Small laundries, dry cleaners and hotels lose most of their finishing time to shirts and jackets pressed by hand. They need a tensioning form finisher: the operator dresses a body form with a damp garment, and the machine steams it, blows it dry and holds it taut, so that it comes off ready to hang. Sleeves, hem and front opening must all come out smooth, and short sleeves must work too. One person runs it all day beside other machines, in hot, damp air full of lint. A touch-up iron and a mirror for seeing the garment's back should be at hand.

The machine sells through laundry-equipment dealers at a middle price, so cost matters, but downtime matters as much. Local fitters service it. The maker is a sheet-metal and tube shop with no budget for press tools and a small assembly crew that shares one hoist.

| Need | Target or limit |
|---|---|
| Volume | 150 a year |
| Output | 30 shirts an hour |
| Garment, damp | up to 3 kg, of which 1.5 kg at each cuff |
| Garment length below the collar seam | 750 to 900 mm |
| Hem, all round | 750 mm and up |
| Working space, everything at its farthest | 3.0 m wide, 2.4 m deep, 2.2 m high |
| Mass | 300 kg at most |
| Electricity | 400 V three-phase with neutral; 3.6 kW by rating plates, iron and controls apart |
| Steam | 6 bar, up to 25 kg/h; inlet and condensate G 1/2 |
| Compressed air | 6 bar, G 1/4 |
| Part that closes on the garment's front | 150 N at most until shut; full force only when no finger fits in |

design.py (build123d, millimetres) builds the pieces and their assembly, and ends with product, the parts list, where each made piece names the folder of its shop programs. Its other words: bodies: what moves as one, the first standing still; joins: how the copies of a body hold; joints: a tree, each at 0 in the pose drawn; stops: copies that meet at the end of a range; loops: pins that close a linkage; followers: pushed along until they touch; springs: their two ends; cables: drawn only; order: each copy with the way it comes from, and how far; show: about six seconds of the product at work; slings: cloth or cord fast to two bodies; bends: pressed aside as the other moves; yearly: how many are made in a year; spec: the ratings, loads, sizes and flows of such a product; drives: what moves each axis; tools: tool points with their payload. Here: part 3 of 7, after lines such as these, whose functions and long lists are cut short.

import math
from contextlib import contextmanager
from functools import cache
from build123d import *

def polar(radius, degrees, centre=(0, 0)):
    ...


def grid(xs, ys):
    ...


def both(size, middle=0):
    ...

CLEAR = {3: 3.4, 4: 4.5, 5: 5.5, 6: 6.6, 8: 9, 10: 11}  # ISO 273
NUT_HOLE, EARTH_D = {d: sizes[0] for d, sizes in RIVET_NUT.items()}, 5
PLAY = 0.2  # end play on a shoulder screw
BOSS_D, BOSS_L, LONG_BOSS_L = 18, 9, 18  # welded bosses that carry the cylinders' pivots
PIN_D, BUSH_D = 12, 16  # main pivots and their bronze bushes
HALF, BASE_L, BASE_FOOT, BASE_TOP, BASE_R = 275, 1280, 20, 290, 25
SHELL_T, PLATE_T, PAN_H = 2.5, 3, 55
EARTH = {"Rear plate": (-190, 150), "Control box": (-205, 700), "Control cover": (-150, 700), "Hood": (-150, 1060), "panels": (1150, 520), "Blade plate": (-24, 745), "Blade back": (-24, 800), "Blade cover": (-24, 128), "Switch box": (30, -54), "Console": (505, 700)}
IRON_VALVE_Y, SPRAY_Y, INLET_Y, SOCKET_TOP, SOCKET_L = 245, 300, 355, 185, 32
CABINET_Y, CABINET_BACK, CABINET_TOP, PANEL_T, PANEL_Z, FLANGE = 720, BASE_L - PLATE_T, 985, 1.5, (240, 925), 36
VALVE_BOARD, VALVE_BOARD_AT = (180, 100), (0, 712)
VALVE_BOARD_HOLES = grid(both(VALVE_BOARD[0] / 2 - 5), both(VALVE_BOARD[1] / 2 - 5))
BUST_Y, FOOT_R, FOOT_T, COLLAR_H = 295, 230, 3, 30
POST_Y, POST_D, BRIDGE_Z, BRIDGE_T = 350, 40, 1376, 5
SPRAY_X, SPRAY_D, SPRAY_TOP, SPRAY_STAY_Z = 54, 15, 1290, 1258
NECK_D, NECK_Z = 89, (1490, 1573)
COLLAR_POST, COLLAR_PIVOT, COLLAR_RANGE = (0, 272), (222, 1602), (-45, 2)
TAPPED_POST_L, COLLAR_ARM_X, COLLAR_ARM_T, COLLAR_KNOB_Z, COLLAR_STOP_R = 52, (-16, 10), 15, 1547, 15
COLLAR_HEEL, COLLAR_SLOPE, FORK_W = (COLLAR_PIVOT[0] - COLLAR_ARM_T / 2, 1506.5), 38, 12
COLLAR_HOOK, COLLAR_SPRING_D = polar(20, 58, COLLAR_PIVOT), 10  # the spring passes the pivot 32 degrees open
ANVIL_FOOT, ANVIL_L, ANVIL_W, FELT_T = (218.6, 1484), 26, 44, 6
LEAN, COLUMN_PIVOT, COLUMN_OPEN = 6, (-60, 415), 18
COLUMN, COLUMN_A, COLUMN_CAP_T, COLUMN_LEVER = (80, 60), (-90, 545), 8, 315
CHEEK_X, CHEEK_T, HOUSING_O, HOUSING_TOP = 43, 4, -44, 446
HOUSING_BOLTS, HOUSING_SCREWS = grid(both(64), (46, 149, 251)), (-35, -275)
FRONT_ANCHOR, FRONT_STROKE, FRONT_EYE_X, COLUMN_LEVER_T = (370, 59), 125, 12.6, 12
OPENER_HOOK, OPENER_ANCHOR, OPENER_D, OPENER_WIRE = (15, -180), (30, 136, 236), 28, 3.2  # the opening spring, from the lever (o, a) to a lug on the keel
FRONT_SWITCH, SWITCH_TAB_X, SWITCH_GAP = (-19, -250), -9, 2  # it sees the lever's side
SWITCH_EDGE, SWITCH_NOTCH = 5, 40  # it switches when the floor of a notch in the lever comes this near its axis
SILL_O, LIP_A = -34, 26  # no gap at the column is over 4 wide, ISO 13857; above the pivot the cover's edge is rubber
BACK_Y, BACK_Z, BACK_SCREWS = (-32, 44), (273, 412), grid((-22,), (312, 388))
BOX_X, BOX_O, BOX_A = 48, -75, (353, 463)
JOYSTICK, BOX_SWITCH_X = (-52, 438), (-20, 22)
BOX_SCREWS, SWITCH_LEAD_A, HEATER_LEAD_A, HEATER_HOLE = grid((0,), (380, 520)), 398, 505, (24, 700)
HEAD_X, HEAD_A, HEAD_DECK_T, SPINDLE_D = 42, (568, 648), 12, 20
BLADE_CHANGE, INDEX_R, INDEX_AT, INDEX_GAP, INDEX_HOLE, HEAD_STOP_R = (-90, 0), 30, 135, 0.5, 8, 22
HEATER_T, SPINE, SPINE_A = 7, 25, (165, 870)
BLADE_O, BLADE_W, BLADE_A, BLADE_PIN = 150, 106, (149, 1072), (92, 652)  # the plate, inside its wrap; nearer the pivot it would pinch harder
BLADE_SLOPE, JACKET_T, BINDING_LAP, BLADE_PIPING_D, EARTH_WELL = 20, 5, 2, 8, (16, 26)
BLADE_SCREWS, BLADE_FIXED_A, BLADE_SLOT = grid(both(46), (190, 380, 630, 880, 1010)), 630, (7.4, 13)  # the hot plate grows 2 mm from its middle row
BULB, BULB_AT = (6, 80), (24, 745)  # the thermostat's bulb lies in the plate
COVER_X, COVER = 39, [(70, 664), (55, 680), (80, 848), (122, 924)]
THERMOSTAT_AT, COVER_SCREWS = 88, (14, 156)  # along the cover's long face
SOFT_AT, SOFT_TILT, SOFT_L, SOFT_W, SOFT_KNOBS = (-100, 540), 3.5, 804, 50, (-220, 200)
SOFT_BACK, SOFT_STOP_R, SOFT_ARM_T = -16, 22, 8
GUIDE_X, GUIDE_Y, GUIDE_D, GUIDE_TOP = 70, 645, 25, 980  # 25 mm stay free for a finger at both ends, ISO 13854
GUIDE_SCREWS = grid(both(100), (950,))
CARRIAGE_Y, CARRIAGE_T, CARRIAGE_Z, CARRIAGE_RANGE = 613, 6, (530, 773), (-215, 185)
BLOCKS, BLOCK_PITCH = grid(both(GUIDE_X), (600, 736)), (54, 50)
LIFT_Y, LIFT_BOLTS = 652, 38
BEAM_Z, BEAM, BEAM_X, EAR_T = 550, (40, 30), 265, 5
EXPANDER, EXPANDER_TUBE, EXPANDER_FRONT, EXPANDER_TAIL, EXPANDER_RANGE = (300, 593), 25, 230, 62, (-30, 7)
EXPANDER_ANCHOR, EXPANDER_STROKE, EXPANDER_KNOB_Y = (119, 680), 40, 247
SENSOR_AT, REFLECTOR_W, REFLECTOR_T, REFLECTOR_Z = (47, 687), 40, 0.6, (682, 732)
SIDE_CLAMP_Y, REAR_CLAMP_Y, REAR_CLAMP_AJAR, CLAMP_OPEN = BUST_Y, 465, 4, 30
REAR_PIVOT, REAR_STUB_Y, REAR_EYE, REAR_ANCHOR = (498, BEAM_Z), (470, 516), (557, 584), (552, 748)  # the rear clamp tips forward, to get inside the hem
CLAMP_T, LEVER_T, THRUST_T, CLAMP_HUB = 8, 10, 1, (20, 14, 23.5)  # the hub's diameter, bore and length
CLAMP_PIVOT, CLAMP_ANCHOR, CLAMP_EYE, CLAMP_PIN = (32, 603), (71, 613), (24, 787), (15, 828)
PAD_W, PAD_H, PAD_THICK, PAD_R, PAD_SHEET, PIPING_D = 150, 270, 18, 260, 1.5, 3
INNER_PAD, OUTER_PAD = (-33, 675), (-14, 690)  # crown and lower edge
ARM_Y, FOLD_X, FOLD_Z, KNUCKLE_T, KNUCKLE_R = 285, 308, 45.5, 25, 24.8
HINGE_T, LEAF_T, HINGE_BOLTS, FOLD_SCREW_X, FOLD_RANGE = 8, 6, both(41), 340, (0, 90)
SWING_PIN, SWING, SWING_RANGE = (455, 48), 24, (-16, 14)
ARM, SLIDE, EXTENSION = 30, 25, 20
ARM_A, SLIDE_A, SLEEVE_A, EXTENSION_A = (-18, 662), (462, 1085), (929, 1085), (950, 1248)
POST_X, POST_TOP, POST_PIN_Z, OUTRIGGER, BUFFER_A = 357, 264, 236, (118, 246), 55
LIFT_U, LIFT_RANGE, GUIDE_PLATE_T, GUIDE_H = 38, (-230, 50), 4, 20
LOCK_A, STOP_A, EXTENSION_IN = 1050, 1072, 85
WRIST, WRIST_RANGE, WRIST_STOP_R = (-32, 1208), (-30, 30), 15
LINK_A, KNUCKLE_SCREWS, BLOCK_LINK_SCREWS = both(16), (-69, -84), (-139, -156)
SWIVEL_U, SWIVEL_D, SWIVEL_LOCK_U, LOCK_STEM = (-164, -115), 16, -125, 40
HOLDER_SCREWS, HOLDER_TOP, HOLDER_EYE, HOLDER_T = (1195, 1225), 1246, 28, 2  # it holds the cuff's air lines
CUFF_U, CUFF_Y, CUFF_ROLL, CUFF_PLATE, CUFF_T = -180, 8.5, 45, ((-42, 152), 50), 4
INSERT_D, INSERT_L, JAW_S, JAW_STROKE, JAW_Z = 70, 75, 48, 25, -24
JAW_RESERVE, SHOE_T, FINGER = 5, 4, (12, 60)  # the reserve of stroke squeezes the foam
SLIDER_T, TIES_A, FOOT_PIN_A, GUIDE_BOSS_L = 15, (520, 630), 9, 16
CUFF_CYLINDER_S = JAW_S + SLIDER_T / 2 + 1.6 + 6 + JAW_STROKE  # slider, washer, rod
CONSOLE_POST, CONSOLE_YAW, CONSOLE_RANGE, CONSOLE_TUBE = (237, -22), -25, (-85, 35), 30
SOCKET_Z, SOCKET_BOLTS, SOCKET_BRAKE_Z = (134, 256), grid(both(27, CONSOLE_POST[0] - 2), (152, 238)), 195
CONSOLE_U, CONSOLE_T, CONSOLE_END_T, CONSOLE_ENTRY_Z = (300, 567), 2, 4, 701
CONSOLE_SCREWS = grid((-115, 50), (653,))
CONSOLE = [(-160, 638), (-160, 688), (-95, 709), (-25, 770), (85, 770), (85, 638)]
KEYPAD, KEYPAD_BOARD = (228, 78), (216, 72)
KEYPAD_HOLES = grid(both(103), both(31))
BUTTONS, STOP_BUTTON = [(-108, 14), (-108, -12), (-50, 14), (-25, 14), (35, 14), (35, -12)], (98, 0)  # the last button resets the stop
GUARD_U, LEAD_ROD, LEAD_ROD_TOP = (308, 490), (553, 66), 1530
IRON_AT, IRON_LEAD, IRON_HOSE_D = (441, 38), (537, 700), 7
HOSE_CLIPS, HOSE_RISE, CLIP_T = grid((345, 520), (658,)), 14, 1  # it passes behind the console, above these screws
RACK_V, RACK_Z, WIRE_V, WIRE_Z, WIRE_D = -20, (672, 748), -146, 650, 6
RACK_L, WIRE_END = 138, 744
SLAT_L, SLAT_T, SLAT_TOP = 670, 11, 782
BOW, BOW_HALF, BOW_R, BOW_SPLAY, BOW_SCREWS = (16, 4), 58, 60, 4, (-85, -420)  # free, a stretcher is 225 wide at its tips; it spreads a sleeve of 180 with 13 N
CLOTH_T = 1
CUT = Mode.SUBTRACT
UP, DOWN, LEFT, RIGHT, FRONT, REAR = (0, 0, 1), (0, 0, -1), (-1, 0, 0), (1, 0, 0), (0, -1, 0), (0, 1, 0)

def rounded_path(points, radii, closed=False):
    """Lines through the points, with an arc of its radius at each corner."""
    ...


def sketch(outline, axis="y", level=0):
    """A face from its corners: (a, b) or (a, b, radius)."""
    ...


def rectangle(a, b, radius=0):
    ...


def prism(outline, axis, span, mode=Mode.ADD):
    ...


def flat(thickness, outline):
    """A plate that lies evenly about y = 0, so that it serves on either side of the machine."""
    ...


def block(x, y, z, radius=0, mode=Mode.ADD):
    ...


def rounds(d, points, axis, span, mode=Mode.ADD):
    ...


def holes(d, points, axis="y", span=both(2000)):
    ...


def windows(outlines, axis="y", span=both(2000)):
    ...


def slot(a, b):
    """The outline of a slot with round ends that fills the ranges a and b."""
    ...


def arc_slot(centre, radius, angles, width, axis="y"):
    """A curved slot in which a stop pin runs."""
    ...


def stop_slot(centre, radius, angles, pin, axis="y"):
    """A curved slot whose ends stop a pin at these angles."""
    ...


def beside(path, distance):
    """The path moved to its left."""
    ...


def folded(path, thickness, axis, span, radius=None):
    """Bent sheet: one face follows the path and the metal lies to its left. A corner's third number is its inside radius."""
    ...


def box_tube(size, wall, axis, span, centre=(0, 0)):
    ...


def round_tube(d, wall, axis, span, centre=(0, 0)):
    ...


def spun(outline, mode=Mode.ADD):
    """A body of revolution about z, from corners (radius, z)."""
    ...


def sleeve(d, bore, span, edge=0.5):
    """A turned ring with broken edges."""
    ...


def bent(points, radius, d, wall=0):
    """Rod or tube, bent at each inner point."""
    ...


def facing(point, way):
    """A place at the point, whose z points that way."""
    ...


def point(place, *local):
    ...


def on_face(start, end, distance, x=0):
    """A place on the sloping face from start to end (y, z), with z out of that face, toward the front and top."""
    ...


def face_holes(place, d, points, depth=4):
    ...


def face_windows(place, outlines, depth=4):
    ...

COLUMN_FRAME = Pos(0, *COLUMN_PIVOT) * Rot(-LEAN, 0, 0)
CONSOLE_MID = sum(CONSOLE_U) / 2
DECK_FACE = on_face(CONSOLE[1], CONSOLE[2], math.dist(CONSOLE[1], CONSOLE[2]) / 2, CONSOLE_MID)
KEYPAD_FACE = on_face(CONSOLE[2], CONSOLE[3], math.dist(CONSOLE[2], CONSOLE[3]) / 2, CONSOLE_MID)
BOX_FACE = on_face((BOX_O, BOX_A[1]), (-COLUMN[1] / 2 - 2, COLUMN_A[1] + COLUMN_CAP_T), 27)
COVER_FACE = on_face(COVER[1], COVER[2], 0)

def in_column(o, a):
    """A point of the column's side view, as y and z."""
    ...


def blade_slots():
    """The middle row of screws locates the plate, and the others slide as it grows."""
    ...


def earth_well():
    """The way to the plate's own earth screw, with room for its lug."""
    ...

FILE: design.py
@cache
def make_pipe_tab():
    """It guides the spray pipe, which is free to grow."""
    x, top = POST_D / 2 + TAPPED_POST_L, SPRAY_STAY_Z + 18
    with BuildPart() as tab:
        folded([(SPRAY_X - 14, top), (x, top), (x, SPRAY_STAY_Z - 14)], 2, "y", (SPRAY_Y - 14, POST_Y + 12))
        holes(SPRAY_D + 0.5, [(SPRAY_X, SPRAY_Y)], "z")
        holes(CLEAR[8], [(POST_Y, SPRAY_STAY_Z)], "x")
    return tab.part


ANVIL_FACE = on_face(ANVIL_FOOT, polar(1, 90 - COLLAR_SLOPE, ANVIL_FOOT), ANVIL_L / 2, sum(COLLAR_ARM_X) / 2)


@cache
def make_collar_anvil():
    """The collar clamp presses the neckband on it."""
    knee = polar(ANVIL_L + 2, 90 - COLLAR_SLOPE, ANVIL_FOOT)
    with BuildPart() as anvil:
        folded([(BUST_Y - 30, knee[1]), knee, ANVIL_FOOT], 3, "x", both(ANVIL_W / 2, sum(COLLAR_ARM_X) / 2))
        holes(NECK_D, [(0, BUST_Y)], "z")
    return anvil.part


@cache
def make_anvil_pad():
    with BuildPart() as pad:
        block(both(ANVIL_W / 2), both(ANVIL_L / 2 - 2), (0, FELT_T), 5)
    return pad.part


# ---------------------------------------------------------------- Collar clamp

COLLAR_TOP = NECK_Z[1] + 3 + TAPPED_POST_L
COLLAR_CHEEKS = (COLLAR_ARM_X[0] - 0.5, COLLAR_ARM_X[1] + 0.5)
COLLAR_FACE = on_face(polar(18, 270 - COLLAR_SLOPE, COLLAR_HEEL), COLLAR_HEEL, 7, sum(COLLAR_ARM_X) / 2)
COLLAR_PULL = Vector(0, *COLLAR_HOOK) - Vector(0, COLLAR_PIVOT[0], COLLAR_KNOB_Z)
COLLAR_SPRING_L = round(COLLAR_PULL.length - 6, 1)  # between the two pins, less the hooks' play


@cache
def make_tapped_post():
    with BuildPart() as post:
        sleeve(16, 0, (0, TAPPED_POST_L))
        holes(8, [(0, 0)], "z", (TAPPED_POST_L - 20, TAPPED_POST_L))
    return post.part


@cache
def make_collar_bracket():
    x, (y, z) = COLLAR_CHEEKS[0], COLLAR_PIVOT
    with BuildPart() as bracket:
        folded([(x, z - 24), (x, COLLAR_TOP), (COLLAR_CHEEKS[1] + 3, COLLAR_TOP)], 3, "y", (y - 20, COLLAR_POST[1] + 16))
        windows([[(y + 18, z - 30), (y + 18, z, 6), (COLLAR_POST[1] + 20, z + 8), (COLLAR_POST[1] + 20, z - 30)]], "x")
        windows([slot(both(CLEAR[8] / 2), both(9.5, COLLAR_POST[1]))], "z")  # sets the pad to the collar
        holes(7.1, [COLLAR_PIVOT], "x")
        holes(4, [COLLAR_HOOK], "x")
        stop_slot(COLLAR_PIVOT, COLLAR_STOP_R, [270 + end for end in COLLAR_RANGE], 4, "x")
    return bracket.part


@cache
def make_collar_cheek():
    y, z = COLLAR_PIVOT
    with BuildPart() as cheek:
        prism([(y - 10, z - 10, 9), (y + 10, z - 10, 9), (y + 24, COLLAR_TOP), (y - 18, COLLAR_TOP)], "x", (COLLAR_CHEEKS[1], COLLAR_CHEEKS[1] + 3))
        holes(7.1, [COLLAR_PIVOT], "x")
        holes(4, [COLLAR_HOOK], "x")
    return cheek.part


@cache
def make_collar_arm():
    """A fork on two stub pivots, between which the spring passes dead centre."""
    (y, z), (left, right) = COLLAR_PIVOT, COLLAR_ARM_X
    with BuildPart() as arm:
        prism(rectangle(COLLAR_ARM_X, (COLLAR_KNOB_Z - 19, z + 10)), "y", both(COLLAR_ARM_T / 2, y))
        windows([rectangle(both(FORK_W / 2, (left + right) / 2), (COLLAR_KNOB_Z - 9, z + 20), 3)])
        holes(5, [COLLAR_PIVOT], "x")
        holes(4, [(y, z - COLLAR_STOP_R)], "x", (left, (left + right) / 2))
        holes(6, [(y, COLLAR_KNOB_Z)], "x")
    return arm.part


@cache
def make_collar_spring():
    """Wire 1.6, 23 coils; with its initial tension it pulls with 100 N, which is 9 N on the pad."""
    with BuildPart() as spring:
        round_tube(COLLAR_SPRING_D, 1.6, "z", (0, COLLAR_SPRING_L))
    return spring.part


@cache
def make_collar_finger():
    with BuildPart() as finger:
        folded([polar(18, 270 - COLLAR_SLOPE, COLLAR_HEEL), COLLAR_HEEL, (COLLAR_HEEL[0], COLLAR_KNOB_Z - 9)], 2, "x", both(9, sum(COLLAR_ARM_X) / 2))
        face_holes(COLLAR_FACE, CLEAR[3], [(0, 0)])
    return finger.part


@cache
def make_collar_plate():
    with BuildPart() as plate:
        block(both(21), (-5, 9), (-2, 0), 6.9)
        holes(3, [(0, 0)], "z")
    return plate.part


@cache
def make_collar_pad():
    with BuildPart() as pad:
        prism(rectangle(both(30), both(15, 3), 14), "z", (-2 - FELT_T, -2))
    return pad.part


# ---------------------------------------------------------------- Front clamp

HOUSING_FRONT = HOUSING_O + 2
HOUSING_CHIN = (-85, 38)


def housing_cheek():
    folded([(CHEEK_X + 34, 0), (CHEEK_X, 0), (CHEEK_X, -150)], CHEEK_T, "z", (HOUSING_CHIN[1] - 8, HOUSING_TOP))
    top, low = in_column(HOUSING_FRONT, 35), in_column(HOUSING_FRONT, -325)
    windows([[(-12, HOUSING_CHIN[1] - 10), (-12, HOUSING_CHIN[1]), HOUSING_CHIN, low, top, (-160, top[1]), (-160, 0)], rectangle((-12, 10), (272, 500), 3)], "x")
    holes(SPINDLE_D, [COLUMN_PIVOT], "x")
    holes(16, [in_column(0, -COLUMN_LEVER)], "x")  # for the key of the rod end's screw
    holes(CLEAR[6], HOUSING_BOLTS, "y", (-10, 0))
    holes(4, BACK_SCREWS, "x")


@cache
def make_right_cheek():
    with BuildPart() as cheek:
        housing_cheek()
    return cheek.part


@cache
def make_left_cheek():
    with BuildPart() as cheek:
        housing_cheek()
        mirror(about=Plane.YZ, mode=Mode.REPLACE)
    return cheek.part


@cache
def make_housing_bar():
    with BuildPart() as bar:
        flat(4, rectangle(both(CHEEK_X), both(9)))
        holes(4, [(0, 0)])
    return bar.part


@cache
def make_housing_cover():
    with BuildPart() as cover:
        folded([HOUSING_CHIN, in_column(HOUSING_FRONT, -325), in_column(HOUSING_FRONT, 0)], 2, "x", both(CHEEK_X + CHEEK_T))
        for a in HOUSING_SCREWS:
            face_holes(COLUMN_FRAME * facing((0, HOUSING_O, a), FRONT), CLEAR[4], [(0, 0)])
    return cover.part

@cache
def make_housing_sill():
    """It lies level with the pivot, where the column's face hardly moves."""
    with BuildPart() as sill:
        block(both(CHEEK_X), (HOUSING_FRONT, SILL_O), (-4, 0))
    return sill.part


@cache
def make_housing_lip():
    """It gives way to a finger between it and the column."""
    with BuildPart() as lip:
        prism([(HOUSING_O, 0), (SILL_O - 1, 0), (SILL_O - 1, 2), (HOUSING_O + 2.5, 3, 2), (HOUSING_O + 2.5, LIP_A, 1), (HOUSING_O, LIP_A, 1)], "x", both(CHEEK_X - 0.2))
    return lip.part


@cache
def make_housing_back():
    """It closes the housing over the deck, where the lever swings into the base."""
    x, (front, rear) = CHEEK_X + CHEEK_T + PANEL_T, BACK_Y
    with BuildPart() as back:
        folded([(x, front), (x, rear), (-x, rear), (-x, front)], PANEL_T, "z", BACK_Z)
        windows([rectangle((-1, rear + 10), (0, BASE_TOP + PANEL_T + 0.5), 1)], "x")
        holes(CLEAR[4], BACK_SCREWS, "x")
    return back.part


@cache
def make_housing_lid():
    x, tongue = CHEEK_X + CHEEK_T + PANEL_T, COLUMN_PIVOT[0] + COLUMN[1] / 2 + 3.5
    half = [(CHEEK_X - 0.5, tongue), (CHEEK_X - 0.5, -11.5), (x, -11.5), (x, BACK_Y[1], 2 * PANEL_T)]
    with BuildPart() as lid:
        prism(half + [(-p[0], *p[1:]) for p in half[::-1]], "z", (BACK_Z[1], BACK_Z[1] + PANEL_T))
    return lid.part


@cache
def make_switch_tab():
    """The switch is set along its slot, from the front, with the housing's cover off."""
    o, a = FRONT_SWITCH
    with BuildPart() as tab:
        prism([(HOUSING_FRONT + 4, HOUSING_SCREWS[1] - 9), (o + 4, HOUSING_SCREWS[1] - 9), (o + 19, a - 13, 6), (o + 19, a + 15, 8), (HOUSING_FRONT + 4, a + 15, 3)], "x", (SWITCH_TAB_X, SWITCH_TAB_X + PLATE_T))
        windows([slot(both(13, o), both(9.2, a))], "x")
    return tab.part


OPENER_EYE = point(COLUMN_FRAME, FRONT_EYE_X + COLUMN_LEVER_T / 2, *OPENER_HOOK)
OPENER_PULL = Vector(OPENER_ANCHOR) - OPENER_EYE
OPENER_L = round(OPENER_PULL.length - 23)  # less what of its hooks lies in lever and lug


@cache
def make_opening_spring():
    """28 coils, 2.5 N/mm, wound with 35 N of initial tension. With 195 N, 35 N m, it outweighs the blades' 17 N m when shut; open it still pulls with 56 N."""
    with BuildPart() as spring:
        round_tube(OPENER_D, OPENER_WIRE, "z", (0, OPENER_L))
    return spring.part


@cache
def make_column():
    with BuildPart() as column:
        box_tube(COLUMN, 2, "z", COLUMN_A)
        holes(32.2, [(0, 0)], "x")
        holes(CLEAR[5], BOX_SCREWS, "x")
        holes(22, [(0, SWITCH_LEAD_A)], "y", (-COLUMN[1], 0))  # the switches' wires
        holes(14, [(0, HEATER_LEAD_A)], "y", (0, COLUMN[1]))  # the heater's lead
    return column.part


@cache
def make_box_boss():
    with BuildPart() as piece:
        sleeve(14, 5, (0, BOX_X - 2 - COLUMN[0] / 2))
    return piece.part


HUB_L = 2 * CHEEK_X - 3.4


@cache
def make_hub():
    with BuildPart() as hub:
        sleeve(32, 23, both(HUB_L / 2))
    return hub.part


@cache
def make_column_lever():
    half = COLUMN[1] / 2 - 2
    with BuildPart() as lever:
        flat(COLUMN_LEVER_T, [(-half, -45), (-half, COLUMN_A[0] - 10), (-17, -COLUMN_LEVER - 19, 15), (17, -COLUMN_LEVER - 19, 15), (half, COLUMN_A[0] - 10), (half, -45)])
        windows([rectangle((-COLUMN[1], FRONT_SWITCH[0] + SWITCH_EDGE), both(SWITCH_NOTCH / 2, FRONT_SWITCH[1]), 5)])
        holes(12, [(0, -COLUMN_LEVER)])
        holes(8, [OPENER_HOOK])
    return lever.part


@cache
def make_column_shaft():
    half = CHEEK_X + CHEEK_T - 0.1
    with BuildPart() as shaft:
        sleeve(SPINDLE_D - 0.04, 0, both(half), 1)
        for span in ((-half, 16 - half), (half - 16, half)):
            holes(8, [(0, 0)], "z", span)
    return shaft.part


@cache
def make_column_cap():
    with BuildPart() as cap:
        block(both(BOX_X - 2.5), both(COLUMN[1] / 2), (0, COLUMN_CAP_T), 2)
        holes(SPINDLE_D + 0.2, [(0, 0)], "z")
        stop_slot((0, 0), HEAD_STOP_R, BLADE_CHANGE, 6, "z")
        holes(INDEX_HOLE, [polar(INDEX_R, INDEX_AT + turn) for turn in BLADE_CHANGE], "z")
    return cap.part


HUB_A = sum(HEAD_A) / 2
SPINDLE_A = (COLUMN_A[1], HUB_A + HUB_L / 2 + 1.7)


@cache
def make_spindle():
    (low, high), r = SPINDLE_A, SPINDLE_D / 2 - 0.02
    seat, top = low + COLUMN_CAP_T, HUB_A - HUB_L / 2 - 1.5
    with BuildPart() as spindle:
        spun([(0, low), (r, low), (r, seat), (15, seat), (15, top), (r, top), (r, high - 1), (r - 1, high), (0, high)])
        holes(8, [(0, 0)], "z", (high - 16, high))
    return spindle.part


BOX_PROFILE = [(-COLUMN[1] / 2 - 2, COLUMN_A[1] + COLUMN_CAP_T), (BOX_O, BOX_A[1]), (BOX_O, BOX_A[0])]


@cache
def make_switch_box():
    with BuildPart() as box:
        folded([*BOX_PROFILE, (-COLUMN[1] / 2 - 0.5, BOX_A[0])], 2, "x", both(BOX_X - 2))
        face_windows(BOX_FACE, [rectangle(both(11.1, BOX_SWITCH_X[0]), both(15.1))])
        face_holes(BOX_FACE, 16.3, [(BOX_SWITCH_X[1], 0)])
        holes(EARTH_D, [EARTH["Switch box"]], "z", both(4, BOX_A[0]))
    return box.part


@cache
def make_switch_box_side():
    with BuildPart() as side:
        flat(2, [BOX_PROFILE[0], (*BOX_PROFILE[1], 4), (*BOX_PROFILE[2], 4), (COLUMN[1] / 2, BOX_A[0], 4), (COLUMN[1] / 2, BOX_PROFILE[0][1], 4)])
        holes(16.3, [JOYSTICK])
        holes(CLEAR[5], BOX_SCREWS)
    return side.part


@cache
def make_joystick_plate():
    with BuildPart() as plate:
        block(both(18), both(18), (0, 1), 3)
        holes(16.3, [(0, 0)], "z")
    return plate.part


HEAD_NOSE = [(-20, HEAD_A[1] + 12), (-40, HEAD_A[0] + 28), (-28, HEAD_A[0])]
HANDLE_AT = (0, HEAD_A[0] + 22)
HEAD_STRIP, HEAD_STRIP_SCREWS = on_face(HEAD_NOSE[1], HEAD_NOSE[0], math.dist(*HEAD_NOSE[:2]) - 8), grid(both(28), (0,))


@cache
def make_head_cheek():
    o, a = BLADE_PIN
    with BuildPart() as cheek:
        flat(3, [HEAD_NOSE[0], (*HEAD_NOSE[1], 4), HEAD_NOSE[2], (38, HEAD_A[0], 10), (o + 14, a - 14, 10), (o + 14, a + 16, 12), (o - 30, a + 16, 10), (o - 45, HEAD_NOSE[0][1])])
        holes(8.2, [BLADE_PIN])
    return cheek.part


@cache
def make_head_hood():
    with BuildPart() as hood:
        folded(HEAD_NOSE, 2, "x", both(HEAD_X - 3))
        face_holes(HEAD_STRIP, 4, HEAD_STRIP_SCREWS)
    return hood.part


@cache
def make_head_deck():
    with BuildPart() as deck:
        block(both(HEAD_X - 3), (-21, 36), (0, HEAD_DECK_T))
        holes(32.2, [(0, 0)], "z")
        holes(16, [polar(INDEX_R, INDEX_AT)], "z")
        holes(6, [(HEAD_STOP_R, 0)], "z")
    return deck.part


@cache
def make_head_strip():
    with BuildPart() as strip:
        block(both(HEAD_X - 3), both(8), (0, 2), 3)
        holes(CLEAR[4], HEAD_STRIP_SCREWS, "z")
    return strip.part


@cache
def make_handle():
    with BuildPart() as handle:
        sleeve(16, 0, (0, 42))
        holes(8, [(0, 0)], "z", (26, 42))
    return handle.part


BLADE_BACK = BLADE_O - 13 - HEATER_T
BLADE_STACK = {"pad": (BLADE_O - 3, BLADE_O), "plate": (BLADE_O - 11, BLADE_O - 3), "back": (BLADE_BACK, BLADE_BACK + 2),
               "jacket": (BLADE_BACK - JACKET_T, BLADE_BACK), "cloth": (BLADE_BACK - JACKET_T - CLOTH_T, BLADE_BACK - JACKET_T)}
WRAP_T = JACKET_T + CLOTH_T
COVER_A = (BLADE_PIN[1] - 24, COVER[-1][1] + 4)


def blade_outline(grow=0):
    x, slope = BLADE_W / 2 + grow, math.radians(BLADE_SLOPE)
    low, apex = BLADE_A[0] - grow, BLADE_A[1] + grow / math.cos(slope)
    shoulder = apex - x * math.tan(slope)
    return [(-x, low, 14 + grow), (x, low, 14 + grow), (x, shoulder, 6 + grow), (0, apex, 44 + grow), (-x, shoulder, 6 + grow)]


def blade(layer, grow=0):
    prism(blade_outline(grow), "y", BLADE_STACK[layer])


@cache
def make_blade_plate():
    with BuildPart() as plate:
        blade("plate")
        holes(5, [*BLADE_SCREWS, EARTH["Blade plate"]])
        windows([slot(both(4, BULB_AT[0]), (BULB_AT[1] - 4, BULB_AT[1] + BULB[1] + 12))])  # the bulb is bedded here, flush, in heat-conducting cement
    return plate.part


@cache
def make_blade_pad():
    with BuildPart() as pad:
        blade("pad", WRAP_T)
    return pad.part


@cache
def make_blade_back():
    with BuildPart() as back:
        blade("back")
        blade_slots()
        holes(14, [HEATER_HOLE])  # the heater's leads
        holes(8, [BULB_AT])  # the bulb is threaded through here, on its capillary
        holes(EARTH_D, [EARTH["Blade back"]])
        earth_well()
    return back.part


@cache
def make_blade_spine():
    with BuildPart() as spine:
        box_tube((SPINE, SPINE), 2, "z", SPINE_A, (0, BLADE_BACK - SPINE / 2))
    return spine.part


@cache
def make_blade_spacer():
    with BuildPart() as spacer:
        round_tube(16, 3.5, "x", both(COVER_X - 3))
    return spacer.part


def blade_wrap(layer):
    """A layer on the blade's back, with a window for its cover and its spine."""
    blade(layer, BINDING_LAP)
    windows([[(-COVER_X, COVER_A[0]), (COVER_X, COVER_A[0]), (COVER_X, COVER_A[1], 30), (-COVER_X, COVER_A[1], 30)]])
    windows([rectangle(both(SPINE / 2 + 3), (SPINE_A[0] - 3, COVER_A[1] - 40), 3)])


@cache
def make_blade_jacket():
    """Aramid needle felt, for 230 C."""
    with BuildPart() as jacket:
        blade_wrap("jacket")
        holes(13, [(x, a) for x, a in BLADE_SCREWS if not COVER_A[0] < a < COVER_A[1]])
        windows([slot(both(x + 6.5), both(6.5, a)) for x, a in BLADE_SCREWS if x > 0 and COVER_A[0] < a < COVER_A[1]])
    return jacket.part


@cache
def make_blade_cloth():
    with BuildPart() as cloth:
        blade_wrap("cloth")
    return cloth.part


@cache
def make_blade_binding():
    """A padded band that is sewn round the cloth. It covers the hot plate's rim, and shuts the heater in."""
    back = BLADE_STACK["cloth"][0]
    with BuildPart() as binding:
        prism(blade_outline(WRAP_T), "y", (back - CLOTH_T, BLADE_STACK["pad"][0]))
        fillet(binding.faces().sort_by(Axis.Y)[0].edges(), JACKET_T)
        for grow, span in ((-BINDING_LAP, (back - CLOTH_T, back)), (BINDING_LAP, (back, BLADE_BACK)), (0, (BLADE_BACK, BLADE_O))):
            prism(blade_outline(grow), "y", span, CUT)
    return binding.part


@cache
def make_blade_piping():
    """It binds the cloth's edge round the cover."""
    r = BLADE_PIPING_D / 2
    x, o, low, high = COVER_X + r + 0.2, BLADE_BACK - WRAP_T - r + 0.3, COVER_A[0] + 12, COVER_A[1] + r + 0.2
    with BuildPart() as cord:
        bent([(-x, o, low), (-x, o, high), (x, o, high), (x, o, low)], 30 + r, BLADE_PIPING_D)
    return cord.part


@cache
def make_cover_side():
    back, end = BLADE_STACK["back"][0], tuple(point(on_face(COVER[2], COVER[3], 40)))[1:]
    with BuildPart() as side:
        flat(3, [(back, COVER_A[0]), (76, COVER_A[0], 5), COVER[0], (*COVER[1], 1.5), (*COVER[2], 1.5), end, (back, end[1])])
        holes(8.2, [BLADE_PIN])
    return side.part


@cache
def make_cover_bar():
    with BuildPart() as bar:
        block(both(COVER_X - 3), both(8), (-4, 0))
        holes(4, [(0, 0)], "z")
    return bar.part


@cache
def make_blade_cover():
    length = math.dist(COVER[2], COVER[3])
    with BuildPart() as cover:
        folded(COVER, PANEL_T, "x", both(COVER_X))
        face_holes(COVER_FACE, CLEAR[4], [*grid((0,), COVER_SCREWS), *grid(both(14), (THERMOSTAT_AT,))])
        face_holes(COVER_FACE, 8, [(0, THERMOSTAT_AT)])
        face_holes(COVER_FACE, EARTH_D, [EARTH["Blade cover"]])
        vented = on_face(COVER[2], COVER[3], 0)
        face_windows(vented, [slot(both(23), both(2.5, y)) for y in (18, 30, 42)])
        face_windows(vented, [[(-27, 50), (27, 50), (27, length - 9, 26), (-27, length - 9, 26)]])
        face_windows(on_face(COVER[0], COVER[1], 0), [slot(both(23), both(1, y)) for y in (5, 10, 15)])
        for x in both(COVER_X):
            face_windows(vented, [[(1.1 * x, length - 40), (x, length - 40), (x, length, 34), (0, length), (0, length + 2), (1.1 * x, length + 2)]])
    return cover.part


@cache
def make_cover_cap():
    """It closes the cover's half-round window from behind."""
    length = math.dist(COVER[2], COVER[3])
    with BuildPart() as cap:
        prism([(-31, 46, 2), (31, 46, 2), (31, length - 5, 30), (-31, length - 5, 30)], "z", (-1, 0))
    return cap.part


@cache
def make_thermostat_panel():
    with BuildPart() as panel:
        block(both(COVER_X - 7), (COVER_SCREWS[0] - 9, COVER_SCREWS[1] + 8), (PANEL_T, PANEL_T + 1), 3)
        holes(CLEAR[4], grid((0,), COVER_SCREWS), "z")
        holes(40, [(0, THERMOSTAT_AT)], "z")
    return panel.part


@cache
def make_soft_blade_arm():
    x, a = SOFT_AT
    with BuildPart() as arm:
        flat(SOFT_ARM_T, [(-HEAD_X, HEAD_A[0] + 2), (-HEAD_X, HEAD_A[0] + 40), (x - 12, a + 50, 8), (x - 10, a - 45, 8), (x + 34, a - 38, 8), (x + 38, HEAD_A[0] + 2, 6)])
        holes(8, [SOFT_AT])
        holes(6, [polar(SOFT_STOP_R, 90, SOFT_AT)])
    return arm.part


@cache
def make_soft_blade_lug():
    with BuildPart() as lug:
        flat(10, [(SOFT_BACK, -40), (16, -22, 8), (16, 34, 8), (SOFT_BACK, 44)])
        holes(14, [(0, 0)])
        stop_slot((0, 0), SOFT_STOP_R, both(SOFT_TILT, 90), 6)
    return lug.part


@cache
def make_soft_blade_bar():
    with BuildPart() as bar:
        prism(rectangle(both(15), (SOFT_KNOBS[0] - 20, SOFT_KNOBS[1] + 20), 5), "x", (SOFT_BACK - 5, SOFT_BACK))
        holes(CLEAR[5], grid((0,), SOFT_KNOBS), "x")
    return bar.part


@cache
def make_soft_blade():
    with BuildPart() as strip:
        prism(rectangle(both(SOFT_W / 2), both(SOFT_L / 2), 4), "x", (SOFT_BACK - 11, SOFT_BACK - 5))
        holes(5, grid((0,), SOFT_KNOBS), "x")
    return strip.part


@cache
def make_soft_blade_pad():
    with BuildPart() as pad:
        prism(rectangle(both(SOFT_W / 2), both(SOFT_L / 2), 4), "x", (SOFT_BACK - 31, SOFT_BACK - 11))
    return pad.part


# ---------------------------------------------------------------- Hem carriage and clamps

TUBE_TOP = BEAM_Z + EXPANDER_TUBE / 2
EXPANDER_EYE = (EXPANDER[0], EXPANDER[1] + EXPANDER_TAIL)
REAR_EYE_X = CLAMP_T / 2 + LONG_BOSS_L + 6.1
BLOCK_SCREWS = [(x + dx, z + dz) for x, z in BLOCKS for dx, dz in grid(both(BLOCK_PITCH[0] / 2), both(BLOCK_PITCH[1] / 2))]


@cache
def make_guide_bracket():
    top = GUIDE_TOP + 4
    with BuildPart() as bracket:
        folded([(CABINET_Y, top - 50), (CABINET_Y, top), (GUIDE_Y - 18, top)], 4, "x", both(118))
        windows([rectangle(both(52), (0, LIFT_Y + 30), 8)], "z")
        holes(CLEAR[8], grid(both(GUIDE_X), (GUIDE_Y,)), "z")
        holes(CLEAR[6], GUIDE_SCREWS)
    return bracket.part


@cache
def make_carriage_plate():
    with BuildPart() as plate:
        prism(rectangle(both(142), CARRIAGE_Z, 8), "y", (CARRIAGE_Y, CARRIAGE_Y + CARRIAGE_T))
        holes(CLEAR[8], BLOCK_SCREWS)
        holes(18.3, [SENSOR_AT])
    return plate.part


@cache
def make_carriage_tongue():
    with BuildPart() as tongue:
        prism([(-32, CARRIAGE_Y), (32, CARRIAGE_Y), (22, LIFT_Y + 22, 10), (-22, LIFT_Y + 22, 10)], "z", (CARRIAGE_Z[1], CARRIAGE_Z[1] + 8))
        holes(12.5, [(0, LIFT_Y)], "z")
    return tongue.part


@cache
def make_carriage_beam():
    with BuildPart() as beam:
        box_tube(BEAM, 2, "x", both(BEAM_X), (EXPANDER[1], BEAM_Z))
    return beam.part


@cache
def make_beam_ear():
    with BuildPart() as ear:
        flat(EAR_T, [(-75, -17), (18, -17, 16), (18, 17, 16), (-75, 17)])
        holes(PIN_D, [(0, 0)])
    return ear.part


@cache
def make_expander_lug():
    reach = EXPANDER_ANCHOR[1] - CARRIAGE_Y - CARRIAGE_T
    with BuildPart() as lug:
        flat(6, [(-14, -reach), (14, -reach), (10, 10, 9), (-10, 10, 9)])
        holes(CLEAR[6], [(0, 0)])
    return lug.part


@cache
def make_rear_stub():
    with BuildPart() as stub:
        box_tube((EXPANDER_TUBE, EXPANDER_TUBE), 2, "y", REAR_STUB_Y, (0, BEAM_Z))
        holes(BUSH_D, [REAR_PIVOT], "x")
    return stub.part


@cache
def make_expander_arm():
    """It runs along x from its pivot."""
    with BuildPart() as arm:
        box_tube((EXPANDER_TUBE, EXPANDER_TUBE), 2, "x", (EXPANDER_FRONT - EXPANDER[1], EXPANDER_TAIL + 13))
        holes(BUSH_D, [(0, 0)], "z")
        holes(CLEAR[6], [(EXPANDER_TAIL, 0)], "z", (0, 20))
    return arm.part


@cache
def make_arm_cap():
    with BuildPart() as cap:
        block(both(EXPANDER_TUBE / 2), both(EXPANDER_TUBE / 2), (0, 2), 3)
    return cap.part


@cache
def boss(length):
    with BuildPart() as piece:
        sleeve(BOSS_D, 6, (0, length))
    return piece.part


@cache
def make_boss():
    return boss(BOSS_L)


@cache
def make_long_boss():
    return boss(LONG_BOSS_L)


PAD_SEAT = INNER_PAD[0] - PAD_THICK - PAD_SHEET
PAD_OUTLINE = [(-PAD_W / 2, 0, 22), (PAD_W / 2, 0, 22), (PAD_W / 2, PAD_H, 66), (-PAD_W / 2, PAD_H, 66)]


def clamp_frame(foot, throat, heel):
    """It carries the inner pad, the lever and the cylinder; the hem hangs into its throat."""
    flat(CLAMP_T, [*foot, (94, 630, 4), (46, 630, 6), (40, 616, 6), *throat, (PAD_SEAT, 900), (PAD_SEAT - 7, 900, 4), *heel])
    holes(8, [CLAMP_PIVOT])
    holes(CLEAR[6], [CLAMP_ANCHOR])


@cache
def make_side_clamp_frame():
    with BuildPart() as frame:
        clamp_frame([(-26, TUBE_TOP), (40, TUBE_TOP), (60, 588, 6), (94, 588, 4)], [(-6, 616, 6), (-6, 668, 8), (PAD_SEAT + 6, 668, 3), (PAD_SEAT, 674, 3)], [(PAD_SEAT - 16, 690, 20), (PAD_SEAT - 2, 650, 8), (-26, 648, 6)])
    return frame.part


@cache
def make_rear_clamp_frame():
    """The cylinder that tips it takes hold of its tail."""
    (front, back), u, z = (y - REAR_CLAMP_Y for y in REAR_STUB_Y), REAR_EYE[0] - REAR_CLAMP_Y, REAR_EYE[1]
    foot = [(front + 1, TUBE_TOP), (back - 1, TUBE_TOP), (back + 8, z - 11, 6), (u + 11, z - 11, 10), (u + 11, z + 11, 10)]
    with BuildPart() as frame:
        clamp_frame(foot, [(PAD_SEAT, 616, 5)], [(PAD_SEAT - 14, 690), (PAD_SEAT - 14, 598, 8), (-16, 588, 10)])
        holes(CLEAR[6], [(u, z)])
    return frame.part


@cache
def make_clamp_lever():
    (u0, z0), (u1, z1), (u2, z2) = CLAMP_PIVOT, CLAMP_EYE, CLAMP_PIN
    with BuildPart() as lever:
        flat(LEVER_T, [(u0 - 12, z0 + 26, 20), (u0 - 15, z0 + 10, 15), (u0 - 15, z0 - 15, 14), (u0 + 15, z0 - 15, 14), (u0 + 15, z0 + 10, 15), (u0 + 10, z0 + 26, 20), (u1 + 11, z1, 40), (u2 + 9, z2 + 11, 8), (u2 - 12, z2 + 11, 8), (u1 - 11, z1, 40)])
        holes(CLAMP_HUB[0] + 0.2, [CLAMP_PIVOT])
        holes(CLEAR[6], [CLAMP_EYE, CLAMP_PIN])
    return lever.part


@cache
def make_clamp_hub():
    """It carries the moment of the cylinder, which stands beside the lever."""
    d, bore, length = CLAMP_HUB
    with BuildPart() as hub:
        sleeve(d, bore, (0, length))
    return hub.part


def pad_slab(crown, thickness, outline):
    """A slab that curves about an upright axis, with its crown at x = crown."""
    round_tube(2 * (PAD_R + crown), thickness, "z", (-5, PAD_H + 5), (-PAD_R, 0))
    prism(outline, "x", (-60, 20), Mode.INTERSECT)


@cache
def pad_plate(crown):
    with BuildPart() as plate:
        pad_slab(crown, PAD_SHEET, rectangle(both(46), (35, PAD_H - 40), 20))
        holes(11, grid((-31, -15, 15, 31), range(60, PAD_H - 50, 24)), "x")
    return plate.part


@cache
def make_inner_pad_plate():
    return pad_plate(-PAD_THICK)


@cache
def make_outer_pad_plate():
    return pad_plate(PAD_SHEET)


@cache
def make_hem_pad():
    with BuildPart() as pad:
        pad_slab(0, PAD_THICK, PAD_OUTLINE)
        fillet([edge for face in pad.faces().sort_by(SortBy.AREA)[-2:] for edge in face.edges()], 7)
    return pad.part


@cache
def make_pad_piping():
    """The cord in the seam of a pad's cover, which draws it tight; its ends are tied below."""
    out, corners = PIPING_D / 2 - 0.3, PAD_OUTLINE[1:] + PAD_OUTLINE[:1]
    outline = rounded_path([(1, -out), *((x + math.copysign(out, x), z + math.copysign(out, z - 1)) for x, z, _ in corners), (-1, -out)], [0, *(r + out for _, _, r in corners), 0])
    points = [outline @ (k / 64) for k in range(65)]
    path = Edge.make_spline([Vector(math.sqrt((PAD_R - PAD_THICK / 2) ** 2 - p.X**2) - PAD_R, p.X, p.Y) for p in points])
    stations = [Plane(path @ (k / 64), x_dir=(path % (k / 64)).cross(Vector(RIGHT)), z_dir=path % (k / 64)) for k in range(65)]
    with BuildPart() as cord:
        add(Solid.make_loft([Wire.make_circle(PIPING_D / 2, station) for station in stations]))
    return cord.part


@cache
def make_reflector_strip():
    """It is bonded to the cover of the rear clamp's inner pad."""
    with BuildPart() as strip:
        pad_slab(REFLECTOR_T, REFLECTOR_T, rectangle(both(REFLECTOR_W / 2, -SENSOR_AT[0]), [z - INNER_PAD[1] for z in REFLECTOR_Z], 6))
    return strip.part


@cache
def make_pad_lug():
    (u, z), back = CLAMP_PIN, OUTER_PAD[0] + PAD_SHEET
    with BuildPart() as lug:
        flat(CLAMP_T, [(back, z - 32), (u + 11, z - 10, 8), (u + 11, z + 10, 8), (back, z + 32)])
        holes(6, [CLAMP_PIN])
    return lug.part


# ---------------------------------------------------------------- Arms

BRACKET_Y = ARM / 2 + 0.5


@cache
def make_hinge_plate():
    with BuildPart() as plate:
        prism(rectangle(both(55), both(24, FOLD_Z), 5), "x", (HALF, HALF + HINGE_T))
        holes(CLEAR[8], grid(HINGE_BOLTS, (FOLD_Z,)), "x")
    return plate.part


@cache
def make_hinge_leaf():
    root = HALF + HINGE_T - FOLD_X
    with BuildPart() as leaf:
        flat(LEAF_T, [(root, -21), (17, -17, 15), (17, 17, 15), (root, 21)])
        holes(BUSH_D, [(0, 0)])
    return leaf.part


@cache
def make_knuckle():
    """Its two heels meet the hinge plate at the ends of the fold."""
    with BuildPart() as knuckle:
        flat(KNUCKLE_T, [(-KNUCKLE_R, -BRACKET_Y), (68, -BRACKET_Y), (68, BRACKET_Y), (21, BRACKET_Y), (15, KNUCKLE_R), (-KNUCKLE_R, KNUCKLE_R, KNUCKLE_R)])
        holes(10.1, [(0, 0)])
        holes(8, [(FOLD_SCREW_X - FOLD_X, 0)], "z")
    return knuckle.part


@cache
def make_bracket_side():
    with BuildPart() as side:
        flat(4, [(FOLD_X + 23, 22, 3), (503, 22, 8), (536, 84, 5), (524, 94, 5), (498, 68, 10), (FOLD_X + 23, 68, 3)])
        holes(PIN_D, [SWING_PIN])
        holes(CLEAR[8], [(FOLD_SCREW_X, FOLD_Z)])
    return side.part


@cache
def make_buffer_seat():
    with BuildPart() as seat:
        block(both(20), both(BRACKET_Y), (-8, 0))
        holes(8, [(0, 0)], "z")
    return seat.part


@cache
def make_cylinder_post():
    with BuildPart() as post:
        box_tube((ARM, ARM), 2, "z", (FOLD_Z + KNUCKLE_T / 2, POST_TOP))
        holes(CLEAR[6], [(0, POST_PIN_Z)])
    return post.part


@cache
def make_lower_arm():
    with BuildPart() as arm:
        box_tube((ARM, ARM), 2, "z", ARM_A)
        holes(BUSH_D, [(0, 0)])
    return arm.part


@cache
def make_outrigger():
    u, a = OUTRIGGER
    with BuildPart() as outrigger:
        flat(8, [(-ARM / 2, a - 9), (ARM / 2, a - 9), (u - 14, a - 5, 10), (u - 8, a - 10, 4), (u + 10, a - 10, 9), (u + 10, a + 10, 9), (u - 8, a + 10, 4), (u - 14, a + 5, 10), (ARM / 2, a + 9), (-ARM / 2, a + 9)])
        holes(8, [OUTRIGGER])
    return outrigger.part


@cache
def make_guide_plate():
    with BuildPart() as plate:
        prism([(-20, -20, 4), (LIFT_U + 19, -20, 18), (LIFT_U + 19, 20, 18), (-20, 20, 4)], "z", (0, GUIDE_PLATE_T))
        windows([rectangle(both(13), both(13), 1)], "z")
        holes(22.3, [(LIFT_U, 0)], "z")
    return plate.part


@cache
def make_guide_collar():
    with BuildPart() as collar:
        box_tube((35, 35), 2, "z", (0, GUIDE_H))
        holes(CLEAR[5], [(0, GUIDE_H / 2)], "x", (-20, 0))
    return collar.part


@cache
def make_guide_boss():
    with BuildPart() as piece:
        sleeve(BOSS_D, 5, (0, GUIDE_BOSS_L))
    return piece.part


@cache
def make_guide_bush():
    with BuildPart() as bush:
        block(both(15.3), both(15.3), (0.3, GUIDE_H), 1.5)
        block(both(17.5), both(17.5), (GUIDE_H, GUIDE_H + 3), 3)
        windows([rectangle(both(SLIDE / 2 + 0.2), both(SLIDE / 2 + 0.2), 2)], "z")
        holes(5.3, [(0, GUIDE_H / 2)], "x", (-20, 0))
    return bush.part


@cache
def make_slide_foot():
    with BuildPart() as foot:
        block(both(12.8), both(12.8), (-12, 0), 2)
        block(both(SLIDE / 2 - 2.1), both(SLIDE / 2 - 2.1), (0, 16), 1)
        holes(4.2, [(0, FOOT_PIN_A)])
        windows([rectangle(both(7), both(7), 2)], "z")
    return foot.part


@cache
def make_slide():
    with BuildPart() as slide:
        box_tube((SLIDE, SLIDE), 2, "z", SLIDE_A)
        holes(CLEAR[8], [(0, LOCK_A)])
        holes(CLEAR[6], [(0, STOP_A)], "x", (0, 20))
        holes(4, [(0, SLIDE_A[0] + FOOT_PIN_A)])
    return slide.part


@cache
def make_sleeve():
    with BuildPart() as piece:
        box_tube((ARM, ARM), 2, "z", SLEEVE_A)
        holes(CLEAR[8], [(0, LOCK_A)])
        holes(CLEAR[6], [(0, STOP_A)], "x", (0, 20))
    return piece.part


@cache
def make_rod_lug():
    with BuildPart() as lug:
        prism([(-17, -17, 3), (20, -17, 6), (LIFT_U + 13, -11, 10), (LIFT_U + 13, 11, 10), (20, 17, 6), (-17, 17, 3)], "z", (-4, 0))
        windows([rectangle(both(SLIDE / 2 + 0.2), both(SLIDE / 2 + 0.2), 2)], "z")
        holes(10.5, [(LIFT_U, 0)], "z")
    return lug.part


@cache
def make_lock_cheek():
    with BuildPart() as cheek:
        flat(8, [(13, LOCK_A - 24, 3), (13, LOCK_A + 34, 3), (-38, LOCK_A + 42, 8), (-50, LOCK_A + 2, 20), (-26, LOCK_A - 24, 8)])
        holes(8, [(0, LOCK_A)])
        arc_slot((0, LOCK_A), 30, (135, 185), 7)
    return cheek.part


EXTENSION_SLOT, SLOT_W = (STOP_A, STOP_A + EXTENSION_IN), 6.4


@cache
def make_extension():
    with BuildPart() as extension:
        box_tube((EXTENSION, EXTENSION), 2, "z", EXTENSION_A)
        windows([slot(both(SLOT_W / 2), (EXTENSION_SLOT[0] - SLOT_W / 2, EXTENSION_SLOT[1] + SLOT_W / 2))], "x", (0, 20))
        holes(4, grid((0,), HOLDER_SCREWS), "x", (0, 20))
    return extension.part


@cache
def make_line_holder():
    with BuildPart() as holder:
        folded([(HOLDER_EYE + 11, HOLDER_TOP), (EXTENSION / 2, HOLDER_TOP), (EXTENSION / 2, HOLDER_SCREWS[0] - 8)], HOLDER_T, "y", both(EXTENSION / 2))
        holes(CLEAR[4], grid((0,), HOLDER_SCREWS), "x")
        holes(14, [(HOLDER_EYE, 0)], "z")
    return holder.part


@cache
def make_wrist_ear():
    u, a = WRIST
    with BuildPart() as ear:
        flat(5, [(-EXTENSION / 2, a - 26), (-EXTENSION / 2, a + 34), (u - 24, a + 26, 20), (u - 24, a - 24, 20)])
        holes(8.1, [WRIST])
        stop_slot(WRIST, WRIST_STOP_R, (90 + WRIST_RANGE[0], 90 + WRIST_RANGE[1]), 4)
    return ear.part


@cache
def make_wrist_knuckle():
    u, a = WRIST
    with BuildPart() as knuckle:
        flat(8, [(u + 21, a - 21, 20), (u + 21, a + 21, 20), (u - 25, a + 21), (u - 32, a + 24), (u - 60, a + 24, 3), (u - 60, a - 24, 3), (u - 32, a - 24), (u - 25, a - 21)])
        holes(8, [WRIST])
        holes(4, [polar(WRIST_STOP_R, 90, WRIST)])
        holes(5, grid(KNUCKLE_SCREWS, [a + step for step in LINK_A]))
    return knuckle.part


@cache
def make_wrist_link():
    with BuildPart() as link:
        flat(5, rectangle((SWIVEL_U[0], KNUCKLE_SCREWS[0] + 8), both(7.5), 3))
        holes(CLEAR[5], grid(KNUCKLE_SCREWS + BLOCK_LINK_SCREWS, (0,)))
    return link.part


@cache
def make_swivel_block():
    with BuildPart() as piece:
        block(SWIVEL_U, both(12.5), both(23))
        holes(SWIVEL_D, [(0, 0)], "x")
        holes(5, grid(BLOCK_LINK_SCREWS, LINK_A))
        holes(8, [(SWIVEL_LOCK_U, 0)], "z", (0, 30))
    return piece.part


@cache
def make_cuff_stub():
    """A washer on its end takes the sleeve's pull."""
    neck, end, r = CUFF_U - SWIVEL_U[0], CUFF_U - SWIVEL_U[1] - PLAY, SWIVEL_D / 2 - 0.02
    with BuildPart() as stub:
        spun([(0, end), (r - 0.8, end), (r, end + 0.8), (r, neck), (13, neck), (13, -CUFF_T), (0, -CUFF_T)])
        for span in ((-CUFF_T - 16, -CUFF_T), (end, end + 16)):
            holes(8, [(0, 0)], "z", span)
    return stub.part


@cache
def make_cuff_plate():
    with BuildPart() as plate:
        block(CUFF_PLATE[0], both(CUFF_PLATE[1]), (-CUFF_T, 0), 4)
        windows([rectangle((24, 130), both(8.1), 3)], "z")
        holes(CLEAR[8], [(0, 0)], "z")
    return plate.part


@cache
def make_cuff_bracket():
    with BuildPart() as bracket:
        prism([(-22, -CUFF_T), (-22, JAW_Z - 20, 4), (22, JAW_Z - 20, 4), (22, -CUFF_T)], "x", (CUFF_CYLINDER_S - CUFF_T, CUFF_CYLINDER_S))
        holes(12, [(0, JAW_Z)], "x")
        holes(CLEAR[5], grid(both(11), both(11, JAW_Z)), "x")
    return bracket.part


@cache
def make_cuff_insert():
    r = INSERT_D / 2
    with BuildPart() as insert:
        spun([(CLEAR[8] / 2, 0), (r - 1, 0), (r, 1), (r, INSERT_L, 3), (r - 4, INSERT_L), (r - 4, 8), (CLEAR[8] / 2, 8)])
    return insert.part


@cache
def make_jaw_slider():
    with BuildPart() as slider:
        prism([(-7.8, PLAY), (-7.8, -CUFF_T - 0.2), (-14, -CUFF_T - 0.2), (-14, JAW_Z - 10, 4), (14, JAW_Z - 10, 4), (14, -CUFF_T - 0.2), (7.8, -CUFF_T - 0.2), (7.8, PLAY)], "x", both(SLIDER_T / 2))
        holes(CLEAR[6], [(0, JAW_Z)], "x")
        holes(8, [(0, 0)], "z", (-13.5, PLAY))
    return slider.part


@cache
def make_jaw_shoe():
    """It slides on the plate, and keeps the jaw's moment off the piston rod."""
    with BuildPart() as shoe:
        block((-7, 44), both(15), (PLAY, PLAY + SHOE_T), 4)
        holes(8.2, [(0, 0)], "z")
    return shoe.part


JAW_H, JAW_SEAM = 82, 72


def jaw_plan(z, inset=0):
    """The jaw tapers toward its top. Its last corner is the hollow that takes the insert."""
    plan = [(-24, -41, 7), (-2, -44, 12), (17, 0, 70), (-2, 44, 12), (-24, 41, 7), (-9, 0, 55)]
    plan = [[size * (1 - taper * z / JAW_H) for size, taper in zip(corner, (0.12, 0.05, 0.1))] for corner in plan]
    moved = beside([plan[-1], *plan, plan[0]], inset)[1:-1]
    return [(*p, r + inset * way) for p, (_, _, r), way in zip(moved, plan, (-1, -1, -1, -1, -1, 1))]

@cache
def make_cuff_jaw():
    with BuildPart() as jaw:
        loft([sketch(jaw_plan(z), "z", z) for z in (0, JAW_SEAM)], ruled=True)
        fillet(jaw.faces().sort_by(Axis.Z)[-1].edges(), PIPING_D / 2)  # the cover's seam, as a ledge that leaves the mould
        loft([sketch(jaw_plan(z, 2), "z", z) for z in (JAW_SEAM, JAW_H)], ruled=True)
        fillet(jaw.faces().sort_by(Axis.Z)[-1].edges(), 3.5)
        holes(FINGER[0], [(0, 0)], "z", (0, FINGER[1]))
    return jaw.part


# ---------------------------------------------------------------- Console and rack

CONSOLE_PATH = [(0, 0, SOCKET_Z[0] - 22), (0, 0, 305), (212, 0, CONSOLE_ENTRY_Z), (CONSOLE_U[0] + 14, 0, CONSOLE_ENTRY_Z)]
TUBE_SLOPE = facing(CONSOLE_PATH[1], Vector(CONSOLE_PATH[2]) - Vector(CONSOLE_PATH[1])) * Rot(0, 0, -90)  # y points to the rear


@cache
def make_socket_plate():
    with BuildPart() as plate:
        prism(rectangle(both(40, CONSOLE_POST[0] - 2), (SOCKET_Z[0], SOCKET_Z[1] + 8), 4), "y", (-4, 0))
        holes(CLEAR[6], SOCKET_BOLTS)
    return plate.part


@cache
def make_console_socket():
    with BuildPart() as socket:
        round_tube(CONSOLE_TUBE + 6, 2.8, "z", SOCKET_Z)
        holes(CLEAR[8], [(0, SOCKET_BRAKE_Z)], "x", (0, 30))
    return socket.part


@cache
def make_console_tube():
    with BuildPart() as tube:
        bent(CONSOLE_PATH, 60, CONSOLE_TUBE, 2.5)
    return tube.part


@cache
def make_console_collar():
    """It rests on the socket, and its two horns meet the socket's plate."""
    meets = math.degrees(math.asin((-CONSOLE_POST[1] - 4) / 24))
    first, last = meets - CONSOLE_RANGE[1] - CONSOLE_YAW, -180 - meets - CONSOLE_RANGE[0] - CONSOLE_YAW
    with BuildPart() as collar:
        rounds(48, [(0, 0)], "z", (0, 5))
        windows([[(0, 0), polar(60, first), polar(90, first + 60), polar(90, (first + last) / 2 + 180), polar(90, last - 60), polar(60, last)]], "z")
        holes(CONSOLE_TUBE + 0.2, [(0, 0)], "z")
    return collar.part


@cache
def make_console():
    with BuildPart() as console:
        folded(CONSOLE[::-1], CONSOLE_T, "x", CONSOLE_U, 3)
        face_holes(DECK_FACE, 16.3, BUTTONS)
        face_holes(DECK_FACE, 22.5, [STOP_BUTTON])  # IEC 60947-5-1
        face_holes(KEYPAD_FACE, CLEAR[3], KEYPAD_HOLES)
        face_windows(KEYPAD_FACE, [rectangle((-88, 32), (8, 26), 2), slot((50, 90), both(3))])
        holes(CLEAR[8], [LEAD_ROD], "z")
        holes(16.3, [IRON_LEAD], "y", (0, 100))
        holes(NUT_HOLE[5], HOSE_CLIPS, "y", (0, 100))
        holes(EARTH_D, [EARTH["Console"]], "y", (0, 100))
    return console.part


def console_end(thickness):
    inner = beside(CONSOLE[::-1], CONSOLE_T)
    flat(thickness, [(*p, r) for p, r in zip(inner, (0, 3, 3, 5, 3, 0))])
    holes(CLEAR[5], CONSOLE_SCREWS)


@cache
def make_console_left_end():
    with BuildPart() as end:
        console_end(CONSOLE_END_T)
        holes(CONSOLE_TUBE + 0.2, [(0, CONSOLE_ENTRY_Z)])
    return end.part


@cache
def make_console_right_end():
    with BuildPart() as end:
        console_end(CONSOLE_T)
        holes(WIRE_D + 0.2, [(WIRE_V, WIRE_Z)])
    return end.part


@cache
def make_console_bottom():
    left, right, low = CONSOLE_U[0] + CONSOLE_T, CONSOLE_U[1] - CONSOLE_T, CONSOLE[0][1]
    with BuildPart() as bottom:
        folded([(left, low + 27), (left, low), (right, low), (right, low + 27)], CONSOLE_T, "y", (CONSOLE[0][0] + 2.5, CONSOLE[-1][0] - 2.5))
        holes(NUT_HOLE[5], CONSOLE_SCREWS, "x")
    return bottom.part


@cache
def make_console_handle():
    v, z = CONSOLE[0]
    with BuildPart() as handle:
        folded([(v + 40, z), (v + 16, z), (v + 16, z - 20), (v - 6, z - 20)], CONSOLE_T, "x", both(113, CONSOLE_MID))
    return handle.part


GUARD_PATH = [tuple(point(DECK_FACE, -CONSOLE_MID, 22, rise)) for rise in (0, 52)] + [(0, CONSOLE[3][0] + 8, CONSOLE[3][1] + rise) for rise in (34, 0)]


@cache
def make_guard():
    with BuildPart() as guard:
        bent(GUARD_PATH, 9, 6)
    return guard.part


@cache
def make_bezel():
    with BuildPart() as bezel:
        block(both(KEYPAD[0] / 2 + 2), both(KEYPAD[1] / 2 + 2), (0, 2), 5)
        windows([rectangle(both(96), both(30), 4)], "z")
        holes(CLEAR[3], KEYPAD_HOLES, "z")
    return bezel.part


def board(size, screws):
    block(both(size[0] / 2), both(size[1] / 2), (0, 1.6))
    holes(3.2, screws, "z")


@cache
def make_keypad_board():
    with BuildPart() as piece:
        board(KEYPAD_BOARD, KEYPAD_HOLES)
    return piece.part


@cache
def make_valve_board():
    with BuildPart() as piece:
        board(VALVE_BOARD, VALVE_BOARD_HOLES)
    return piece.part


LEAD_PATH = [(0, 0, CONSOLE[3][1] + 90), (0, 0, LEAD_ROD_TOP), (60, 0, LEAD_ROD_TOP), (60, 0, LEAD_ROD_TOP - 24), (40, 0, LEAD_ROD_TOP - 24)]


@cache
def make_lead_rod():
    with BuildPart() as rod:
        bent(LEAD_PATH, 7.5, 5)
    return rod.part


@cache
def make_rack_bar():
    (low, high), start, end = RACK_Z, CONSOLE_U[1], CONSOLE_U[1] + RACK_L
    with BuildPart() as bar:
        flat(3, [(start, low), (end, low, 4), (end, high + 10, 3), (end - 10, high + 10, 3), (end - 10, high), (start, high)])
    return bar.part


WIRE_PATH = [(CONSOLE_U[1] - CONSOLE_T, WIRE_V, WIRE_Z), (WIRE_END, WIRE_V, WIRE_Z), (WIRE_END, WIRE_V, WIRE_Z + 26)]


@cache
def make_rack_wire():
    with BuildPart() as wire:
        bent(WIRE_PATH, 9, WIRE_D)
    return wire.part


SLAT = [(0, SLAT_TOP - WIRE_Z, 4), (0, SLAT_TOP - WIRE_Z - SLAT_L, 4), (14, SLAT_TOP - WIRE_Z - SLAT_L, 6), (34, -200, 1500), (24, SLAT_TOP - WIRE_Z, 12)]


@cache
def make_stretcher_slat():
    with BuildPart() as slat:
        flat(SLAT_T, SLAT)
        holes(2.1, grid((0,), BOW_SCREWS), "x", (0, 14))
    return slat.part


BOW_LEG = Pos(BOW_HALF, 0, WIRE_D / 2) * Rot(0, -BOW_SPLAY, 0)  # on a leg's inner face
